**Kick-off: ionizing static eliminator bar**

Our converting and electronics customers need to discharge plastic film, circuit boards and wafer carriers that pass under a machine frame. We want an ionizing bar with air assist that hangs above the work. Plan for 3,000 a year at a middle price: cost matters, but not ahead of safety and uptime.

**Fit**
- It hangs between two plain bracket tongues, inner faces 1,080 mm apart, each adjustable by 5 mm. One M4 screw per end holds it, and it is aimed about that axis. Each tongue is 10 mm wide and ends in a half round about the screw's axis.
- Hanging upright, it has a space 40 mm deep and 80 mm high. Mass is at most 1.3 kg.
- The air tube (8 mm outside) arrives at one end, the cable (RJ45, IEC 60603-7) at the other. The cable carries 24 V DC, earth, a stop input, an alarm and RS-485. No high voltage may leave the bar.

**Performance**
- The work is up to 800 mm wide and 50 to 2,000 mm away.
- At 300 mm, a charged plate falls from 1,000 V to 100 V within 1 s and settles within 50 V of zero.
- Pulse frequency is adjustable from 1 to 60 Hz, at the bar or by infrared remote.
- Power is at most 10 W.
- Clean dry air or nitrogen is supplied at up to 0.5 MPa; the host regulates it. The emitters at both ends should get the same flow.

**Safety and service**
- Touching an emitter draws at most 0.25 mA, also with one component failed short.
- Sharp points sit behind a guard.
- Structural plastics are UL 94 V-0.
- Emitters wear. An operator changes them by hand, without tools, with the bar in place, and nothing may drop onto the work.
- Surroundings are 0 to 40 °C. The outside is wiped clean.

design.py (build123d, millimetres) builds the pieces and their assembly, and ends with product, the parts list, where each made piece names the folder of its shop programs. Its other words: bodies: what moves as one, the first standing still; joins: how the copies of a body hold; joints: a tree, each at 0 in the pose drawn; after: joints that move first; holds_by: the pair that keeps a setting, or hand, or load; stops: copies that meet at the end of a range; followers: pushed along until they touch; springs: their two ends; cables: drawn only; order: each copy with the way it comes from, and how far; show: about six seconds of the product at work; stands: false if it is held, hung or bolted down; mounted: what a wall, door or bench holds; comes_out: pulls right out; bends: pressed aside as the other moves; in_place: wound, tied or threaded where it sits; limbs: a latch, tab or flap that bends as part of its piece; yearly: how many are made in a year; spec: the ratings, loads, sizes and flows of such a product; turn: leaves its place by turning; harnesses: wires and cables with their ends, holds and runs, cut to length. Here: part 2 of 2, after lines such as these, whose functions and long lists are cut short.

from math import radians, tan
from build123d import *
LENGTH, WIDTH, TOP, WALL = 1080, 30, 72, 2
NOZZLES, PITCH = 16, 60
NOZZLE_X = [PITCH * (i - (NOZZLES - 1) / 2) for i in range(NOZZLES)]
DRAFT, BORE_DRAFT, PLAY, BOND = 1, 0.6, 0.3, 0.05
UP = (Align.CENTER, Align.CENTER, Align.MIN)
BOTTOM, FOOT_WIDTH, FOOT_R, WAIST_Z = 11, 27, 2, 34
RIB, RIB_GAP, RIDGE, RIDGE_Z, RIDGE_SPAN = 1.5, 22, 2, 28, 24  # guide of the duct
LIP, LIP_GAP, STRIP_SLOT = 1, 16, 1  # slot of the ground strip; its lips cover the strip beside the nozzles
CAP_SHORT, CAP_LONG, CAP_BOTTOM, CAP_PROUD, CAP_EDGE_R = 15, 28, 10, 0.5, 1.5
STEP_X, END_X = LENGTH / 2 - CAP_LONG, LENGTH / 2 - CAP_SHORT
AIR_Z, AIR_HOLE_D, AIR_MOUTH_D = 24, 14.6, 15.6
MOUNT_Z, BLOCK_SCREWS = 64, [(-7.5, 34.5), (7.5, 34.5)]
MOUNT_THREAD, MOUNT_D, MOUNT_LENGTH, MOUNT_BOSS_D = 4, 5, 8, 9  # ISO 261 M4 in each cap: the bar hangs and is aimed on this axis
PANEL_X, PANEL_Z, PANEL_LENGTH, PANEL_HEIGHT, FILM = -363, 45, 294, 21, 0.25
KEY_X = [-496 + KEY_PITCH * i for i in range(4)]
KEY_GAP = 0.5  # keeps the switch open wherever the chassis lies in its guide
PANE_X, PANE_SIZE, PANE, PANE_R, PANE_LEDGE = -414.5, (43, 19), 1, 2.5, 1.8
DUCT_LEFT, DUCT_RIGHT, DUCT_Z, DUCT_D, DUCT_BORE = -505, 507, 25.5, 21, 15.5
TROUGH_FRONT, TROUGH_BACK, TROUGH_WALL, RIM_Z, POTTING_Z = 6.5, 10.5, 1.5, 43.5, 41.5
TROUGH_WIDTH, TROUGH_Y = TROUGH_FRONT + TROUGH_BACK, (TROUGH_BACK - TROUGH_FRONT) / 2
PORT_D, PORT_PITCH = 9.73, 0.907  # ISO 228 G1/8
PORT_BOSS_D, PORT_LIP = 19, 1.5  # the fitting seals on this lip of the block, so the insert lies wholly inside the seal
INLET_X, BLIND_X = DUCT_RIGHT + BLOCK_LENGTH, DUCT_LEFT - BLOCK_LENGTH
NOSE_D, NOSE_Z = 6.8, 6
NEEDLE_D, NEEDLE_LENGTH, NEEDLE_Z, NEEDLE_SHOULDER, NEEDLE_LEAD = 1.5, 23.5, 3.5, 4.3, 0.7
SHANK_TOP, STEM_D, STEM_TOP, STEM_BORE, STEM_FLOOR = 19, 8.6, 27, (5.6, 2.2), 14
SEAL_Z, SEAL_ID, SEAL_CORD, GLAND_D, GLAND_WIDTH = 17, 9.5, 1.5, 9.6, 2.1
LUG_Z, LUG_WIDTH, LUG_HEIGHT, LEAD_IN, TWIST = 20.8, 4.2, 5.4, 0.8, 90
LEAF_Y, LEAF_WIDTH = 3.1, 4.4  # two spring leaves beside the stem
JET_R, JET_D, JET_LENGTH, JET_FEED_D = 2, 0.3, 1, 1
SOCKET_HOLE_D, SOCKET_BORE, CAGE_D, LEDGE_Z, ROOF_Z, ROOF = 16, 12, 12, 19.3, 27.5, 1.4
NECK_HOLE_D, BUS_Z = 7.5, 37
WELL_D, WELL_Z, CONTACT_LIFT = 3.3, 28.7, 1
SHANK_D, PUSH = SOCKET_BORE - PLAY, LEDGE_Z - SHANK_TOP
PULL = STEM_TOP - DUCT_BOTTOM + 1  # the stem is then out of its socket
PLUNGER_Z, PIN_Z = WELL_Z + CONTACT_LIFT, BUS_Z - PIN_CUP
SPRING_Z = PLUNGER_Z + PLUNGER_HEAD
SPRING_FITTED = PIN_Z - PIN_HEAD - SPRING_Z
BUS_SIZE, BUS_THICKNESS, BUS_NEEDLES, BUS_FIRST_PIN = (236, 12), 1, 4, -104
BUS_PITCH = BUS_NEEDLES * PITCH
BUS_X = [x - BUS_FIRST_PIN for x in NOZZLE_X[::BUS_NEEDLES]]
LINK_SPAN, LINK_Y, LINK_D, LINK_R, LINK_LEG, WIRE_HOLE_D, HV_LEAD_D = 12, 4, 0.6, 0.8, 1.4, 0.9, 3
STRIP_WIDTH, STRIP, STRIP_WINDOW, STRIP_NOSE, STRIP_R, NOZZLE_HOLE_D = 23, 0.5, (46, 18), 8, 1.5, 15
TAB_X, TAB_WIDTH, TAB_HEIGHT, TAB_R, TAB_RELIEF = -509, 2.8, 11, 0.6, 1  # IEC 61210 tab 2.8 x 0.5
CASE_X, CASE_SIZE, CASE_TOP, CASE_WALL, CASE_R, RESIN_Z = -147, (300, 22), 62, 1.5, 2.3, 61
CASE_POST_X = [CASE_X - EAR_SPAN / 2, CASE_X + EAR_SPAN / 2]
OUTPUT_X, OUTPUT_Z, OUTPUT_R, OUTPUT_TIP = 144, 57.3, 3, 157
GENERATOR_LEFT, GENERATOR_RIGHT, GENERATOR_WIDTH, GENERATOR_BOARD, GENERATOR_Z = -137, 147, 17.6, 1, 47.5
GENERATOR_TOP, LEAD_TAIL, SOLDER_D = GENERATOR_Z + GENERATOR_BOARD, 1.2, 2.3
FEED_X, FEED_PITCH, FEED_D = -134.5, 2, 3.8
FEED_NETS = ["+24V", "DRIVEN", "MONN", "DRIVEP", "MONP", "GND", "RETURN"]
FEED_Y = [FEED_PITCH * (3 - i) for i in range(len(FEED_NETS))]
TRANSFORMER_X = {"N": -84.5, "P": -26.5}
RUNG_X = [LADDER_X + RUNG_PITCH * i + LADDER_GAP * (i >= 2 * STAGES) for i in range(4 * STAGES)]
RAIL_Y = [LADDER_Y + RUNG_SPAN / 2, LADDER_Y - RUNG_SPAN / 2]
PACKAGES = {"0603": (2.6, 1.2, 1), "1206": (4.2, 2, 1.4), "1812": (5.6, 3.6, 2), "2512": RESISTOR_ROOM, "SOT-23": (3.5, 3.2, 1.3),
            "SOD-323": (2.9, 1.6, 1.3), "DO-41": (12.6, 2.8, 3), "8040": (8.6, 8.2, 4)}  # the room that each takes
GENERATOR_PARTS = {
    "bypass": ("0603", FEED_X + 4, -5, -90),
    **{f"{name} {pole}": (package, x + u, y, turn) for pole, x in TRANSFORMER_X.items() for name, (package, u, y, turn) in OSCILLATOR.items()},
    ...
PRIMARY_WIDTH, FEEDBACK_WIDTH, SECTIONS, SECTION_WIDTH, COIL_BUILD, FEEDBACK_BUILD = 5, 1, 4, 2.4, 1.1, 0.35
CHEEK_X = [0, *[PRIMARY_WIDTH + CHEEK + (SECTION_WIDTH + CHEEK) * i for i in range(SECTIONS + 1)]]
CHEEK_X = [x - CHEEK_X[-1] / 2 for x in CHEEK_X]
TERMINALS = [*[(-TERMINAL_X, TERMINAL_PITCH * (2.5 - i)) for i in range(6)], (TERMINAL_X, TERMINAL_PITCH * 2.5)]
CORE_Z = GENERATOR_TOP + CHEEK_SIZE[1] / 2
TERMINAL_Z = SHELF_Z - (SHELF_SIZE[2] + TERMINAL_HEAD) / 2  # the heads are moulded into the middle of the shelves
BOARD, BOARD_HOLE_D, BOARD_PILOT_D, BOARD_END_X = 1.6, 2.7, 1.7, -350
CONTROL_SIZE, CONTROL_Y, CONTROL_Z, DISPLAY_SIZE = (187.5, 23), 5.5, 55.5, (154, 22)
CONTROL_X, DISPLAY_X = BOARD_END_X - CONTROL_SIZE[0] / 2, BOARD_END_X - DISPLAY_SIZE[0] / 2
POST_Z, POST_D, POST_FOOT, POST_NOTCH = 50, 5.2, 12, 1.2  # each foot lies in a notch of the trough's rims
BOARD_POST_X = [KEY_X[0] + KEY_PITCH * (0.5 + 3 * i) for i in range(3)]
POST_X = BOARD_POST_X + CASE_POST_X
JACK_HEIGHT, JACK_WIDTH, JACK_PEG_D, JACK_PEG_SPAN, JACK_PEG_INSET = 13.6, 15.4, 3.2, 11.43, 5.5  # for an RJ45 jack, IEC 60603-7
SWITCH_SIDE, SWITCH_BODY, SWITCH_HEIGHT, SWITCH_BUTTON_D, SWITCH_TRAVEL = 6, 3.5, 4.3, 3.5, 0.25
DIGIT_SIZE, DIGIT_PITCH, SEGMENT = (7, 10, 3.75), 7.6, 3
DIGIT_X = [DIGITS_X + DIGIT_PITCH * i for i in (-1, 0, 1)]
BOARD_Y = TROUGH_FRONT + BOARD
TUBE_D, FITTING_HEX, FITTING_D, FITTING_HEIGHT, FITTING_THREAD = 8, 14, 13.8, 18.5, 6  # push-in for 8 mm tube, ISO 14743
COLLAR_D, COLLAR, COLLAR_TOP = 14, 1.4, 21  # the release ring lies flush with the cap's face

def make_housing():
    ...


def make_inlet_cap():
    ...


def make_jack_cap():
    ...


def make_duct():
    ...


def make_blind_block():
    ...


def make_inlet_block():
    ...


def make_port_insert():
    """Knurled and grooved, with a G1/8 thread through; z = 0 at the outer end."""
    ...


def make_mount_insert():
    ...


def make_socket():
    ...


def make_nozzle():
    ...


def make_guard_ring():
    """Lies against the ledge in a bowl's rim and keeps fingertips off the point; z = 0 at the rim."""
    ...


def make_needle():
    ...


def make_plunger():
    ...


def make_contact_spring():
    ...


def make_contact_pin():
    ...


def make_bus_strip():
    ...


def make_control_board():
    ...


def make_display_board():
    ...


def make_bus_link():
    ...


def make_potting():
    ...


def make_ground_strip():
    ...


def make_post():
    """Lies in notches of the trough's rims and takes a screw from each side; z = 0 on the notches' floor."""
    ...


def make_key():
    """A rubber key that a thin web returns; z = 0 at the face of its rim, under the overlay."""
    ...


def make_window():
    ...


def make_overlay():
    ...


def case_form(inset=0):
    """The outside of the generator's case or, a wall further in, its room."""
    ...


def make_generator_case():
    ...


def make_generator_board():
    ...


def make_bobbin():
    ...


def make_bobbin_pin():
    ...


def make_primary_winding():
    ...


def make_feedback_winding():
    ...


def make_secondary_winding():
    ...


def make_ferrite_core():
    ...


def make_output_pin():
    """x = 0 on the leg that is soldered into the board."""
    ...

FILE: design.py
def make_generator_potting():
    room, case, board, output = case_form(CASE_WALL), make_generator_case(), make_generator_board(), make_output_pin()
    transformers = [(make_bobbin(), BOBBIN_PLACES), (make_bobbin_pin(), TERMINAL_PLACES), (make_ferrite_core(), CORE_PLACES),
                    (make_primary_winding(), PRIMARY_PLACES), (make_feedback_winding(), PRIMARY_PLACES),
                    (make_secondary_winding(), SECTION_PLACES)]
    with BuildPart() as potting:
        add(room)
        split(bisect_by=Plane.XY.offset(RESIN_Z), keep=Keep.BOTTOM)
        add([case, Pos(0, 0, GENERATOR_Z) * board, Pos(OUTPUT_X, 0, 0) * output], mode=Mode.SUBTRACT)
        with BuildSketch(Plane.YZ.offset(FEED_X)):  # the leads fan in to one bundle
            Polygon((FEED_Y[-1] - 1, GENERATOR_TOP), (FEED_Y[0] + 1, GENERATOR_TOP), (0, RESIN_Z), align=None)
        extrude(amount=0.5, both=True, mode=Mode.SUBTRACT)
        with Locations((FEED_X, 0, GENERATOR_TOP)):
            Cylinder(FEED_D / 2, CASE_TOP - GENERATOR_TOP, align=UP, mode=Mode.SUBTRACT)
        with Locations(*[(x, y, GENERATOR_Z - LEAD_TAIL) for x in RUNG_X for y in RAIL_Y]):
            Cylinder(SOLDER_D / 2, LEAD_TAIL, align=UP, mode=Mode.SUBTRACT)
        for package, size in PACKAGES.items():
            with Locations(*[Location((x, y, GENERATOR_TOP), turn) for kind, x, y, turn in GENERATOR_PARTS.values() if kind == package]):
                Box(*size, align=UP, mode=Mode.SUBTRACT)
        with Locations((-CASE_X, 0, 0)):
            add([place * piece for piece, places in transformers for place in places], mode=Mode.SUBTRACT)
    return potting.part


def make_fitting_body():
    with BuildPart() as body:
        Cylinder(FITTING_D / 2, FITTING_HEIGHT, align=UP)
        chamfer(body.edges().sort_by(Axis.Z)[-1], 0.6)
        with BuildSketch():
            RegularPolygon(FITTING_HEX / 2, 6, major_radius=False)
        extrude(amount=5)
        Cylinder(PORT_D / 2, 2 * FITTING_THREAD)
        Hole(3)
        with Locations((0, 0, FITTING_HEIGHT)):
            CounterBoreHole(TUBE_D / 2 + 0.1, TUBE_D / 2 + 1, 6, 16)
    return body.part


def make_fitting_collar():
    with BuildPart() as collar:
        with Locations((0, 0, COLLAR_TOP - 7)):
            Cylinder(TUBE_D / 2 + 0.95, 7, align=UP)
        with Locations((0, 0, COLLAR_TOP - COLLAR)):
            Cylinder(COLLAR_D / 2, COLLAR, align=UP)
        chamfer(collar.edges().sort_by(Axis.Z)[-1], 0.3)
        Hole(TUBE_D / 2 + 0.1, 2 * FITTING_HEIGHT)
    return collar.part


def make_switch_body():
    with BuildPart() as body:
        Box(SWITCH_SIDE, SWITCH_SIDE, SWITCH_BODY, align=UP)
        with GridLocations(0, 4.5, 1, 2):  # terminals
            Box(9, 0.7, 0.3, align=UP)
        with Locations((0, 0, SWITCH_BODY)):
            Hole(SWITCH_BUTTON_D / 2 + 0.1, 1.3)
    return body.part


def make_switch_button():
    with BuildPart() as button:
        with Locations((0, 0, SWITCH_BODY)):
            Cylinder(SWITCH_BUTTON_D / 2, 2 * (SWITCH_HEIGHT - SWITCH_BODY))
    return button.part


def make_led_digit():
    with BuildPart() as digit:
        Box(*DIGIT_SIZE, align=UP)
        with BuildSketch(Plane.XY.offset(DIGIT_SIZE[2])):
            with GridLocations(0, SEGMENT, 1, 3):
                Rectangle(SEGMENT - 0.7, 0.5)
            with GridLocations(SEGMENT, SEGMENT, 2, 2):
                Rectangle(0.5, SEGMENT - 0.7)
        extrude(amount=-0.1, mode=Mode.SUBTRACT)
    return digit.part


def make_o_ring():
    with BuildPart() as ring:
        Torus((SEAL_ID + SEAL_CORD) / 2, SEAL_CORD / 2)
    return ring.part


def make_screw(d, length, head_d, head):
    with BuildPart() as screw:
        Cylinder(head_d / 2, head, align=UP)
        fillet(screw.edges().sort_by(Axis.Z)[-1], 0.4 * head)
        with Locations((0, 0, -length)):
            Cylinder(d / 2, length, align=UP)
        with Locations((0, 0, head)), PolarLocations(0, 2, angular_range=180):  # cross recess
            Box(d, d / 4, head, mode=Mode.SUBTRACT)
    return screw.part


def facing_front(x, y, z):
    return Location((x, y, z), (90, 0, 0))


def facing_back(x, y, z):
    return Location((x, y, z), (-90, 0, 0))


def facing_end(x, y, z):
    return Location((x, y, z), (0, 90 if x > 0 else -90, 0))


LINK_PLACES = [Pos(x + BUS_PITCH / 2, LINK_Y, BUS_Z + BUS_THICKNESS - LINK_LEG - 0.1) for x in BUS_X[:-1]]
BOBBIN_PLACES = [Pos(CASE_X + x, 0, CORE_Z) for x in TRANSFORMER_X.values()]
TERMINAL_PLACES = [place * Pos(*at, TERMINAL_Z) for place in BOBBIN_PLACES for at in TERMINALS]
CORE_PLACES = [place * Rot(Z=turn) for place in BOBBIN_PLACES for turn in (0, 180)]
PRIMARY_PLACES = [place * Pos(CHEEK_X[0], 0, 0) for place in BOBBIN_PLACES]
SECTION_PLACES = [place * Pos(x, 0, 0) for place in BOBBIN_PLACES for x in CHEEK_X[1:-1]]
CAP_SCREW_PLACES = [facing_end(x, *at) for x in (INLET_X + WALL, BLIND_X - WALL) for at in BLOCK_SCREWS]

if __name__ == "__main__":
    nozzle, needle, o_ring, socket = make_nozzle(), make_needle(), make_o_ring(), make_socket()
    guard, plunger, spring, pin = make_guard_ring(), make_plunger(), make_contact_spring(), make_contact_pin()
    bus_strip, link, post, mount = make_bus_strip(), make_bus_link(), make_post(), make_mount_insert()
    key, switch, button, digit = make_key(), make_switch_body(), make_switch_button(), make_led_digit()
    bobbin, terminal, core = make_bobbin(), make_bobbin_pin(), make_ferrite_core()
    primary, feedback, secondary = make_primary_winding(), make_feedback_winding(), make_secondary_winding()
    cap_screw, board_screw = make_screw(2.5, 10, 4.8, 2.1), make_screw(2.2, 6.5, 4.2, 1.8)
    assembly = Compound(children=[
        Location() * make_housing(),  # Housing-1
        Pos(STEP_X, 0, 0) * make_inlet_cap(),  # Inlet cap-1
        Location((-STEP_X, 0, 0), 180) * make_jack_cap(),  # Jack cap-1
        *[facing_end(x, 0, MOUNT_Z) * mount for x in (LENGTH / 2, -LENGTH / 2)],  # Mount insert
        Location() * make_duct(),  # Duct-1
        Pos(DUCT_RIGHT, 0, 0) * make_inlet_block(),  # Inlet block-1
        Location((DUCT_LEFT, 0, 0), 180) * make_blind_block(),  # Blind block-1
        facing_end(INLET_X - PORT_LIP, 0, AIR_Z) * make_port_insert(),  # Port insert-1
        facing_end(INLET_X, 0, AIR_Z) * make_fitting_body(),  # Fitting body-1
        facing_end(INLET_X, 0, AIR_Z) * make_fitting_collar(),  # Fitting collar-1
        *[Pos(x, 0, 0) * socket for x in NOZZLE_X],  # Socket
        *[Location((x, 0, 0), TWIST / 2) * nozzle for x in NOZZLE_X],  # Nozzle
        *[Pos(x, 0, 0) * guard for x in NOZZLE_X],  # Guard ring
        *[Pos(x, 0, NEEDLE_Z) * needle for x in NOZZLE_X],  # Needle
        *[Pos(x, 0, SEAL_Z) * o_ring for x in NOZZLE_X],  # O-ring
        *[Pos(x, 0, PLUNGER_Z) * plunger for x in NOZZLE_X],  # Plunger
        *[Pos(x, 0, SPRING_Z) * spring for x in NOZZLE_X],  # Contact spring
        *[Pos(x, 0, PIN_Z) * pin for x in NOZZLE_X],  # Contact pin
        *[Pos(x, TROUGH_Y, BUS_Z) * bus_strip for x in BUS_X],  # Bus strip
        *[place * link for place in LINK_PLACES],  # Bus link
        Location() * make_potting(),  # Potting-1
        Pos(0, 0, BOTTOM + LIP) * make_ground_strip(),  # Ground strip-1
        *[Pos(x, 0, RIM_Z - POST_NOTCH) * post for x in POST_X],  # Post
        Pos(CASE_X, 0, 0) * make_generator_case(),  # Generator case-1
        Pos(CASE_X, 0, GENERATOR_Z) * make_generator_board(),  # Generator board-1
        *[place * bobbin for place in BOBBIN_PLACES],  # Bobbin
        *[place * terminal for place in TERMINAL_PLACES],  # Bobbin pin
        *[place * primary for place in PRIMARY_PLACES],  # Primary winding
        *[place * feedback for place in PRIMARY_PLACES],  # Feedback winding
        *[place * secondary for place in SECTION_PLACES],  # Secondary winding
        *[place * core for place in CORE_PLACES],  # Ferrite core
        Pos(CASE_X + OUTPUT_X, 0, 0) * make_output_pin(),  # Output pin-1
        Pos(CASE_X, 0, 0) * make_generator_potting(),  # Generator potting-1
        facing_front(CONTROL_X, CONTROL_Y + BOARD, CONTROL_Z) * make_control_board(),  # Control board-1
        facing_front(DISPLAY_X, -TROUGH_FRONT, PANEL_Z) * make_display_board(),  # Display board-1
        *[facing_back(x, CONTROL_Y + BOARD, POST_Z) * board_screw for x in CASE_POST_X + BOARD_POST_X],  # Board screw
        *[facing_front(x, -BOARD_Y, POST_Z) * board_screw for x in BOARD_POST_X],  # Board screw
        *[facing_front(x, -BOARD_Y, PANEL_Z) * switch for x in KEY_X],  # Switch body
        *[facing_front(x, -BOARD_Y, PANEL_Z) * button for x in KEY_X],  # Switch button
        *[facing_front(x, -BOARD_Y, PANEL_Z) * digit for x in DIGIT_X],  # LED digit
        facing_front(KEY_X[0], -WIDTH / 2, PANEL_Z) * key,  # Run key-1
        *[facing_front(x, -WIDTH / 2, PANEL_Z) * key for x in KEY_X[1:]],  # Setting key
        facing_front(PANE_X, PANE - WIDTH / 2, PANEL_Z) * make_window(),  # Window-1
        facing_front(PANEL_X, -WIDTH / 2, PANEL_Z) * make_overlay(),  # Overlay-1
        *[place * cap_screw for place in CAP_SCREW_PLACES],  # Cap screw
    ])


def copies(name, last, first=1):
    return [f"{name}-{n}" for n in range(first, last + 1)]


def share(name, count, n):
    """The copies that belong to transformer n."""
    return copies(name, count * n, count * (n - 1) + 1)


def made(folder, material, finish):
    return {"folder": folder, "material": material, "finish": finish}


def on_nozzle(x, *point):
    return list((Location((x, 0, 0), TWIST / 2) * Pos(*point)).position)


def put(names, way, travel):
    return {"put": names, "from": way, "travel": travel}


EMITTERS, LEAVES = list(enumerate(NOZZLE_X, 1)), [("a", 1), ("b", -1)]
TRANSFORMERS = range(1, len(TRANSFORMER_X) + 1)
KEYS = list(zip(range(1, 5), KEY_X, ["Run key-1", *copies("Setting key", 3)]))
WHITE, BLUE, GREY = "#e4e4ec plastic", "#0f6cb4 plastic", "light grey plastic"
ABOVE, BELOW, FRONT, BACK, LEFT, RIGHT = [0, 0, 1], [0, 0, -1], [0, -1, 0], [0, 1, 0], [-1, 0, 0], [1, 0, 0]
GENERATOR_WIRES = [("+24V", "red", 0.25), ("DRIVEP", "orange", 0.25), ("DRIVEN", "blue", 0.25),
                ("MONP", "yellow", 0.001), ("MONN", "white", 0.001), ("GND", "black", 0.001), ("RETURN", "green", 0.001)]
PANEL_WIRES = [("+5V", "red", 0.05), ("GND", "black", 0.05), ("SDA", "white", 0.001), ("SCL", "yellow", 0.001)]
FITTING = "push-in pneumatic fitting G1/8, 8 mm tube, straight, with 14 mm release ring, 10 bar"
SWITCH = "tactile switch 6 x 6 x 4.3, surface mount, 2.6 N"

product = {
    "name": "Ionizing air bar",
    "yearly": 3000,
    "pieces": {
        "Housing": made("housing", "ABS V0", WHITE),
        "Inlet cap": made("inlet_cap", "ABS V0", BLUE),
        "Jack cap": made("jack_cap", "ABS V0", BLUE),
        "Duct": made("duct", "PC V0", GREY),  # a PC/ABS blend, which bears the generator's heat and cements to ABS
        "Inlet block": made("inlet_block", "ABS V0", GREY),
        "Blind block": made("blind_block", "ABS V0", GREY),
        "Port insert": made("port_insert", "brass C360", "nickel"),
        "Socket": made("socket", "ABS V0", GREY),
        "Nozzle": made("nozzle", "PC V0", BLUE),  # an unfilled PC/PBT blend, which is tough and bears alcohol
        "Guard ring": made("guard_ring", "PC V0", BLUE),
        "Needle": made("needle", "tungsten", "polished steel"),
        "Plunger": made("plunger", "brass C260", "nickel"),
        "Contact spring": made("contact_spring", "stainless steel 304", "stainless steel"),
        "Contact pin": made("contact_pin", "brass C260", "tin"),
        "Bus strip": made("bus_strip", "FR4", "green plastic"),
        "Bus link": made("bus_link", "copper", "tin"),
        "Potting": made("potting", "cast polyurethane", "black plastic"),
        "Ground strip": made("ground_strip", "stainless steel 304", "stainless steel"),
        "Post": made("post", "PC V0", GREY),  # the duct's blend
        "Control board": made("control_board", "FR4", "green plastic"),
        "Display board": made("display_board", "FR4", "black plastic"),
        "Run key": made("key", "silicone", "#b8303c plastic"),
        "Setting key": made("key", "silicone", "#b4b8cc plastic"),
        "Window": made("window", "PC", "#1c1630 translucent plastic"),
        "Overlay": made("overlay", "polyester film", "#f2f2fa plastic"),
        "Generator case": made("generator_case", "PC V0", GREY),
        "Generator board": made("generator_board", "FR4", "green plastic"),
        "Generator potting": made("generator_potting", "cast epoxy", "black plastic"),
        "Bobbin": made("bobbin", "PBT-GF30 V0", "black plastic"),
        "Bobbin pin": made("bobbin_pin", "brass C260", "tin"),
        "Primary winding": made("primary_winding", "copper winding", "copper"),
        "Feedback winding": made("feedback_winding", "copper winding", "copper"),
        "Secondary winding": made("secondary_winding", "copper winding", "copper"),
        "Output pin": made("output_pin", "brass C260", "tin"),
        "Ferrite core": {"bought": "ferrite core half E 16/12/5, MnZn 3C94, gapped to AL 160 nH as a pair",
                         "material": "ferrite MnZn", "finish": "dark grey plastic", "grams": 2.6},
        "Fitting body": {"bought": FITTING, "material": "brass", "finish": "nickel", "grams": 16.3,
                         "threads": [{"male": True, "d": PORT_D, "pitch": PORT_PITCH, "from": [0, 0, 0], "to": [0, 0, -FITTING_THREAD]}]},
        "Fitting collar": {"bought": FITTING, "material": "pom", "finish": "#a4b4cc plastic", "grams": 0.5},
        "Switch body": {"bought": SWITCH, "material": "pa6", "finish": "black plastic", "grams": 0.25},
        "Switch button": {"bought": SWITCH, "material": "pom", "finish": "grey plastic", "grams": 0.025},
        "LED digit": {"bought": "seven-segment LED digit 0.2 inch, red, common cathode, surface mount, 2 V 20 mA",
                      "material": "cast epoxy", "finish": "dark red plastic", "grams": 0.4},
        "O-ring": {"bought": f"ORING {SEAL_ID}x{SEAL_CORD}", "material": "rubber FKM"},
        "Mount insert": {"bought": f"INSERT M{MOUNT_THREAD}x{MOUNT_LENGTH}"},
        "Cap screw": {"bought": "TAPPING 2.5x10"},
        "Board screw": {"bought": "TAPPING 2.2x6.5"},
    },
    "bodies": {
        "bar": ["Housing-1"],
        **{f"seal {n}": [f"O-ring-{n}"] for n, _ in EMITTERS},
        **{f"nozzle {n}": [f"Nozzle-{n}", f"Guard ring-{n}", f"Needle-{n}"] for n, _ in EMITTERS},
        **{f"plunger {n}": [f"Plunger-{n}"] for n, _ in EMITTERS},
        **{f"key {n}": [key] for n, _, key in KEYS},
        **{f"button {n}": [f"Switch button-{n}"] for n, _, _ in KEYS},
        "collar": ["Fitting collar-1"],
    },
    "joins": [
        ["Inlet block-1", "Port insert-1", "overmould"],
        # The pieces of ABS and PC/ABS are solvent-cemented; the potting is not glued in but bonds as it cures
        *[[name, "Duct-1", "glue"] for name in ["Inlet block-1", "Blind block-1", "Potting-1", *copies("Socket", NOZZLES), *copies("Post", 5)]],
        *[[f"Needle-{n}", f"Nozzle-{n}", "press"] for n, _ in EMITTERS],
        *[[f"Guard ring-{n}", f"Nozzle-{n}", "glue"] for n, _ in EMITTERS],
        # Once a pin is pressed home, epoxy in the cup over its head seals it
        *[[f"Contact pin-{n}", f"Socket-{n}", how] for n, _ in EMITTERS for how in ("press", "glue")],
        *[[f"Contact pin-{n}", f"Bus strip-{(n - 1) // BUS_NEEDLES + 1}", "solder"] for n, _ in EMITTERS],
        *[[f"Bus link-{n}", f"Bus strip-{n + side}", "solder"] for n in (1, 2, 3) for side in (0, 1)],
        *[[name, "Display board-1", "solder"] for name in copies("Switch body", 4) + copies("LED digit", 3)],
        # Each winding's ends are wrapped round their pins and dip-soldered; varnish holds the coils, and epoxy the core halves
        *[[f"Bobbin-{n}", name, "overmould"] for n in TRANSFORMERS for name in share("Bobbin pin", len(TERMINALS), n)],
        *[[name, f"Bobbin-{n}", "glue"] for n in TRANSFORMERS
          for name in [f"Primary winding-{n}", *share("Secondary winding", SECTIONS, n), *share("Ferrite core", 2, n)]],
        *[[f"Feedback winding-{n}", f"Primary winding-{n}", "glue"] for n in TRANSFORMERS],
        *[[*share("Ferrite core", 2, n), "glue"] for n in TRANSFORMERS],
        *[[name, "Generator board-1", "solder"] for name in ["Output pin-1", *copies("Bobbin pin", len(TERMINAL_PLACES))]],
        # A drop of epoxy seals the output pin in its hole before the pour; the potting bonds to case and board as it cures
        *[[name, "Generator potting-1", "glue"] for name in ("Generator case-1", "Generator board-1")],
        ["Mount insert-1", "Inlet cap-1", "press"],
        ["Mount insert-2", "Jack cap-1", "press"],
        ["Window-1", "Housing-1", "glue"],
        ["Overlay-1", "Housing-1", "glue"],
    ],
    "joints": [
        # An unlocked nozzle cannot drop: halfway out its leaves catch on the socket's ledge, until a hand draws them through the throat
        *[{"name": f"pull {n}", "type": "slide", "on": "bar", "moves": f"seal {n}", "at": [x, 0, SEAL_Z], "axis": BELOW,
           "range": [-PUSH, PULL], "after": {f"twist {n}": TWIST}, "comes_out": True, "holds_by": [f"Nozzle-{n}", f"Socket-{n}"]}
          for n, x in EMITTERS],
        # A nozzle turns inside its O-ring; its leaves keep it at the stop
        *[{"name": f"twist {n}", "type": "hinge", "on": f"seal {n}", "moves": f"nozzle {n}", "at": [x, 0, SEAL_Z], "axis": BELOW,
           "range": [0, TWIST], "holds_by": [f"Nozzle-{n}", f"Socket-{n}"]} for n, x in EMITTERS],
        *[{"name": f"contact {n}", "type": "slide", "on": "bar", "moves": f"plunger {n}", "at": [x, 0, PLUNGER_Z], "axis": BELOW,
           "range": [-PUSH, CONTACT_LIFT]} for n, x in EMITTERS],
        *[{"name": f"press {n}", "type": "slide", "on": "bar", "moves": f"key {n}", "at": [x, -WIDTH / 2, PANEL_Z], "axis": BACK,
           "range": [0, KEY_GAP + SWITCH_TRAVEL]} for n, x, _ in KEYS],
        *[{"name": f"click {n}", "type": "slide", "on": "bar", "moves": f"button {n}", "at": [x, -BOARD_Y - SWITCH_HEIGHT, PANEL_Z],
           "axis": BACK, "range": [0, SWITCH_TRAVEL]} for n, x, _ in KEYS],
        {"name": "tube release", "type": "slide", "on": "bar", "moves": "collar", "at": [INLET_X + COLLAR_TOP, 0, AIR_Z], "axis": LEFT, "range": [0, 1]},
    ],
    "limbs": [{"name": f"leaf {n}{leaf}", "of": f"Nozzle-{n}", "range": [0, 3.5],
               "at": on_nozzle(x, 0, side * (LEAF_Y + STEM_D / 2) / 2, SHANK_TOP + BOND), "axis": on_nozzle(0, side, 0, 0),
               "box": [[-LEAF_Y, side * STEM_D / 2 - RIB, SHANK_TOP + BOND], [LEAF_Y, side * STEM_D / 2 + RIB, ROOF_Z]]}
              for n, x in EMITTERS for leaf, side in LEAVES],
    "stops": [{"joint": f"twist {n}", "at": at, "between": [f"Nozzle-{n}", f"Socket-{n}"]} for n, _ in EMITTERS for at in (0, TWIST)],
    "followers": [*[{"joint": f"contact {n}", "between": [f"Plunger-{n}", f"Needle-{n}"], "toward": 1} for n, _ in EMITTERS],
                  *[{"joint": f"leaf {n}{leaf}", "between": [f"leaf {n}{leaf}", f"Socket-{n}"], "toward": -1}
                    for n, _ in EMITTERS for leaf, _ in LEAVES],
                  *[{"joint": f"click {n}", "between": [f"Switch button-{n}", key], "toward": -1} for n, _, key in KEYS]],
    "bends": [[key, "Housing-1"] for _, _, key in KEYS],
    "springs": [{"copy": f"Contact spring-{n}", "from": [f"plunger {n}", [x, 0, SPRING_Z]], "to": ["bar", [x, 0, SPRING_Z + SPRING_FITTED]]}
                for n, x in EMITTERS],
    "order": [
        {"put": ["Duct-1"]},
        put(copies("Socket", NOZZLES), BELOW, 25),
        # The inlet block is not pushed on but moulded round its insert
        {"group": "inlet", "steps": [{"put": ["Port insert-1"]}, put(["Inlet block-1"], LEFT, 15)]},
        put(["@inlet"], RIGHT, 15),
        put(["Blind block-1"], LEFT, 15),
        put(["Fitting body-1", "Fitting collar-1"], RIGHT, 15),
        put(copies("Plunger", NOZZLES), ABOVE, 20),
        put(copies("Contact spring", NOZZLES), ABOVE, 20),
        put(copies("Contact pin", NOZZLES), ABOVE, 20),
        put(copies("Bus strip", 4), ABOVE, 15),
        put(copies("Bus link", 3), ABOVE, 15),
        put(copies("Post", 5), ABOVE, 10),
        {"put": ["Potting-1"], "in_place": "poured"},
        # A bobbin is not pushed on but moulded round its pins
        *[{"group": f"transformer {n}", "steps": [
            {"put": share("Bobbin pin", len(TERMINALS), n)}, put([f"Bobbin-{n}"], ABOVE, 8),
            {"put": [f"Primary winding-{n}", *share("Secondary winding", SECTIONS, n)], "in_place": "wound"},
            {"put": [f"Feedback winding-{n}"], "in_place": "wound"},
            *[put([name], way, 18) for name, way in zip(share("Ferrite core", 2, n), (RIGHT, LEFT))]]} for n in TRANSFORMERS],
        {"group": "generator board", "steps": [{"put": ["Generator board-1"]}, *[put([f"@transformer {n}"], ABOVE, 10) for n in TRANSFORMERS],
                                               put(["Output pin-1"], ABOVE, 10)]},
        {"group": "generator", "steps": [{"put": ["Generator case-1"]}, {"put": ["@generator board"], "path": [[-9.5, 0, 0], [0, 0, 20]]},
                                         {"put": ["Generator potting-1"], "in_place": "poured"}]},
        put(["@generator"], ABOVE, 25),
        put(copies("Board screw", 2), BACK, 15),
        put(["Control board-1"], BACK, 25),
        put(copies("Board screw", 5, 3), BACK, 15),
        {"group": "display", "steps": [{"put": ["Display board-1"]}, put(copies("LED digit", 3), FRONT, 10),
                                       *[put([f"Switch body-{n}", f"Switch button-{n}"], FRONT, 10) for n, _, _ in KEYS]]},
        put(["@display"], FRONT, 20),
        put(copies("Board screw", 8, 6), FRONT, 15),
        put(["Housing-1"], RIGHT, LENGTH),
        put(["Ground strip-1"], LEFT, LENGTH),
        {"group": "inlet cap", "steps": [{"put": ["Inlet cap-1"]}, put(["Mount insert-1"], RIGHT, 10)]},
        put(["@inlet cap"], RIGHT, 40),
        put(copies("Cap screw", 2), RIGHT, 35),
        {"group": "jack cap", "steps": [{"put": ["Jack cap-1"]}, put(["Mount insert-2"], LEFT, 10)]},
        put(["@jack cap"], LEFT, 40),
        put(copies("Cap screw", 4, 3), LEFT, 35),
        put(["Window-1", *[key for _, _, key in KEYS]], FRONT, 10),
        put(["Overlay-1"], FRONT, 10),
        *[{"group": f"emitter {n}", "steps": [{"put": [f"Nozzle-{n}"]}, put([f"Guard ring-{n}"], BELOW, 10),
                                              put([f"Needle-{n}"], ABOVE, 25), put([f"O-ring-{n}"], ABOVE, 14)]}
          for n, _ in EMITTERS],
        *[{**put([f"@emitter {n}"], BELOW, 25), "turn": {"at": [x, 0, SEAL_Z], "axis": BELOW, "angle": TWIST}} for n, x in EMITTERS],
    ],
    "show": [
        *[{"move": {f"{joint} {n}": to for n in (14, 15, 16)}, "seconds": seconds} for joint, to, seconds in (
            ("twist", TWIST, 0.9), ("pull", PULL, 0.8), ("pull", 0, 0.8), ("twist", 0, 0.9))],
        {"move": {"press 1": KEY_GAP + SWITCH_TRAVEL}, "seconds": 0.4},
        {"move": {"press 1": 0}, "seconds": 0.4},
        {"light": True, "seconds": 2},
    ],
    "harnesses": [
        # The lead is soldered to its strip on the bench; the potting bonds to its PVC jacket, and its booted socket plugs onto the output pin
        {"name": "High voltage", "after": "Bus strip-3",
         "ends": {"generator": {"on": "Output pin-1", "by": "bullet 2", "at": [CASE_X + OUTPUT_TIP, 0, OUTPUT_Z], "out": RIGHT},
                  "bus": {"board": "Bus strip-3", "ref": "J2", "out": ABOVE}},
         "runs": [["generator", 134, "bus"]],
         "cables": [{"kind": "1x0.34 PVC high-voltage cable, 20 kV", "d": HV_LEAD_D, "from": "generator", "to": "bus",
                     "cores": [["HV", "1", "1", "red", 0.001]]}]},
        # These leads are soldered to the generator's board before it is potted
        {"name": "Generator", "after": "Output pin-1",
         "ends": {"control": {"board": "Control board-1", "ref": "J2", "after": "Board screw-3"},
                  "generator": {"board": "Generator board-1", "ref": "J1", "out": ABOVE}},
         "runs": [["control", 84, "generator"]],
         "wires": [[net, f"control.{pin}", f"generator.{FEED_NETS.index(net) + 1}", f"AWG26 {colour}", amps]
                   for pin, (net, colour, amps) in enumerate(GENERATOR_WIRES, 1)]},
        {"name": "Panel", "after": "Board screw-6",
         "ends": {"control": {"board": "Control board-1", "ref": "J3"}, "display": {"board": "Display board-1", "ref": "J1"}},
         "runs": [["control", 32, "display"]],
         "wires": [[net, f"control.{pin}", f"display.{pin}", f"AWG28 {colour}", amps] for pin, (net, colour, amps) in enumerate(PANEL_WIRES, 1)]},
        # This wire is soldered to its board before the housing goes on; only its spade is plugged on at this step
        {"name": "Ground", "after": "Ground strip-1",
         "ends": {"control": {"board": "Control board-1", "ref": "J4", "out": FRONT},
                  "strip": {"on": "Ground strip-1", "by": "spade 2.8", "at": [TAB_X - TAB_R - STRIP / 2, 0, BOTTOM + LIP + TAB_HEIGHT], "out": ABOVE,
                            "row": BACK}},
         "runs": [["control", 28, "strip"]],
         "wires": [["RETURN", "control.1", "strip.1", "AWG24 silicone black", 0.001]]},
    ],
    "stands": False,
    "mounted": copies("Mount insert", 2),  # an M4 screw clamps each end to a bracket of the host
    "spec": {
        "size": [LENGTH, WIDTH + 2 * CAP_PROUD, TOP], "grams": 1100, "volts": 24, "watts": 8, "bar": 5, "range_c": [0, 40],
        "mates": [["Port insert-1", "G1/8"], ["Fitting collar-1", "push-in 8", [INLET_X + COLLAR_TOP, 0, AIR_Z], RIGHT],
                  ["Control board-1", "RJ45", [-LENGTH / 2, CONTROL_Y - JACK_HEIGHT / 2, POST_Z], LEFT],
                  ["Mount insert-1", "M4"], ["Mount insert-2", "M4"]],
        "wetted": ["Fitting body-1", "Port insert-1", "Inlet block-1", "Blind block-1", "Duct-1",
                   *[copy for name in ("Socket", "Nozzle", "Needle", "O-ring", "Plunger", "Contact spring", "Contact pin")
                     for copy in copies(name, NOZZLES)]],
        "meets": ["clean dry air", "N2", "ozone"],
        "flows": [{"of": "air", "bar": 5, "in": [LENGTH / 2 - 10, 0, AIR_Z], "bore": JET_D,
                   "out": on_nozzle(x, JET_R, 0, NOSE_Z + JET_LENGTH / 2)} for x in (NOZZLE_X[0], NOZZLE_X[-1])],
        "loads": [{"in": "Duct-1", "bar": 5}],
    },
}
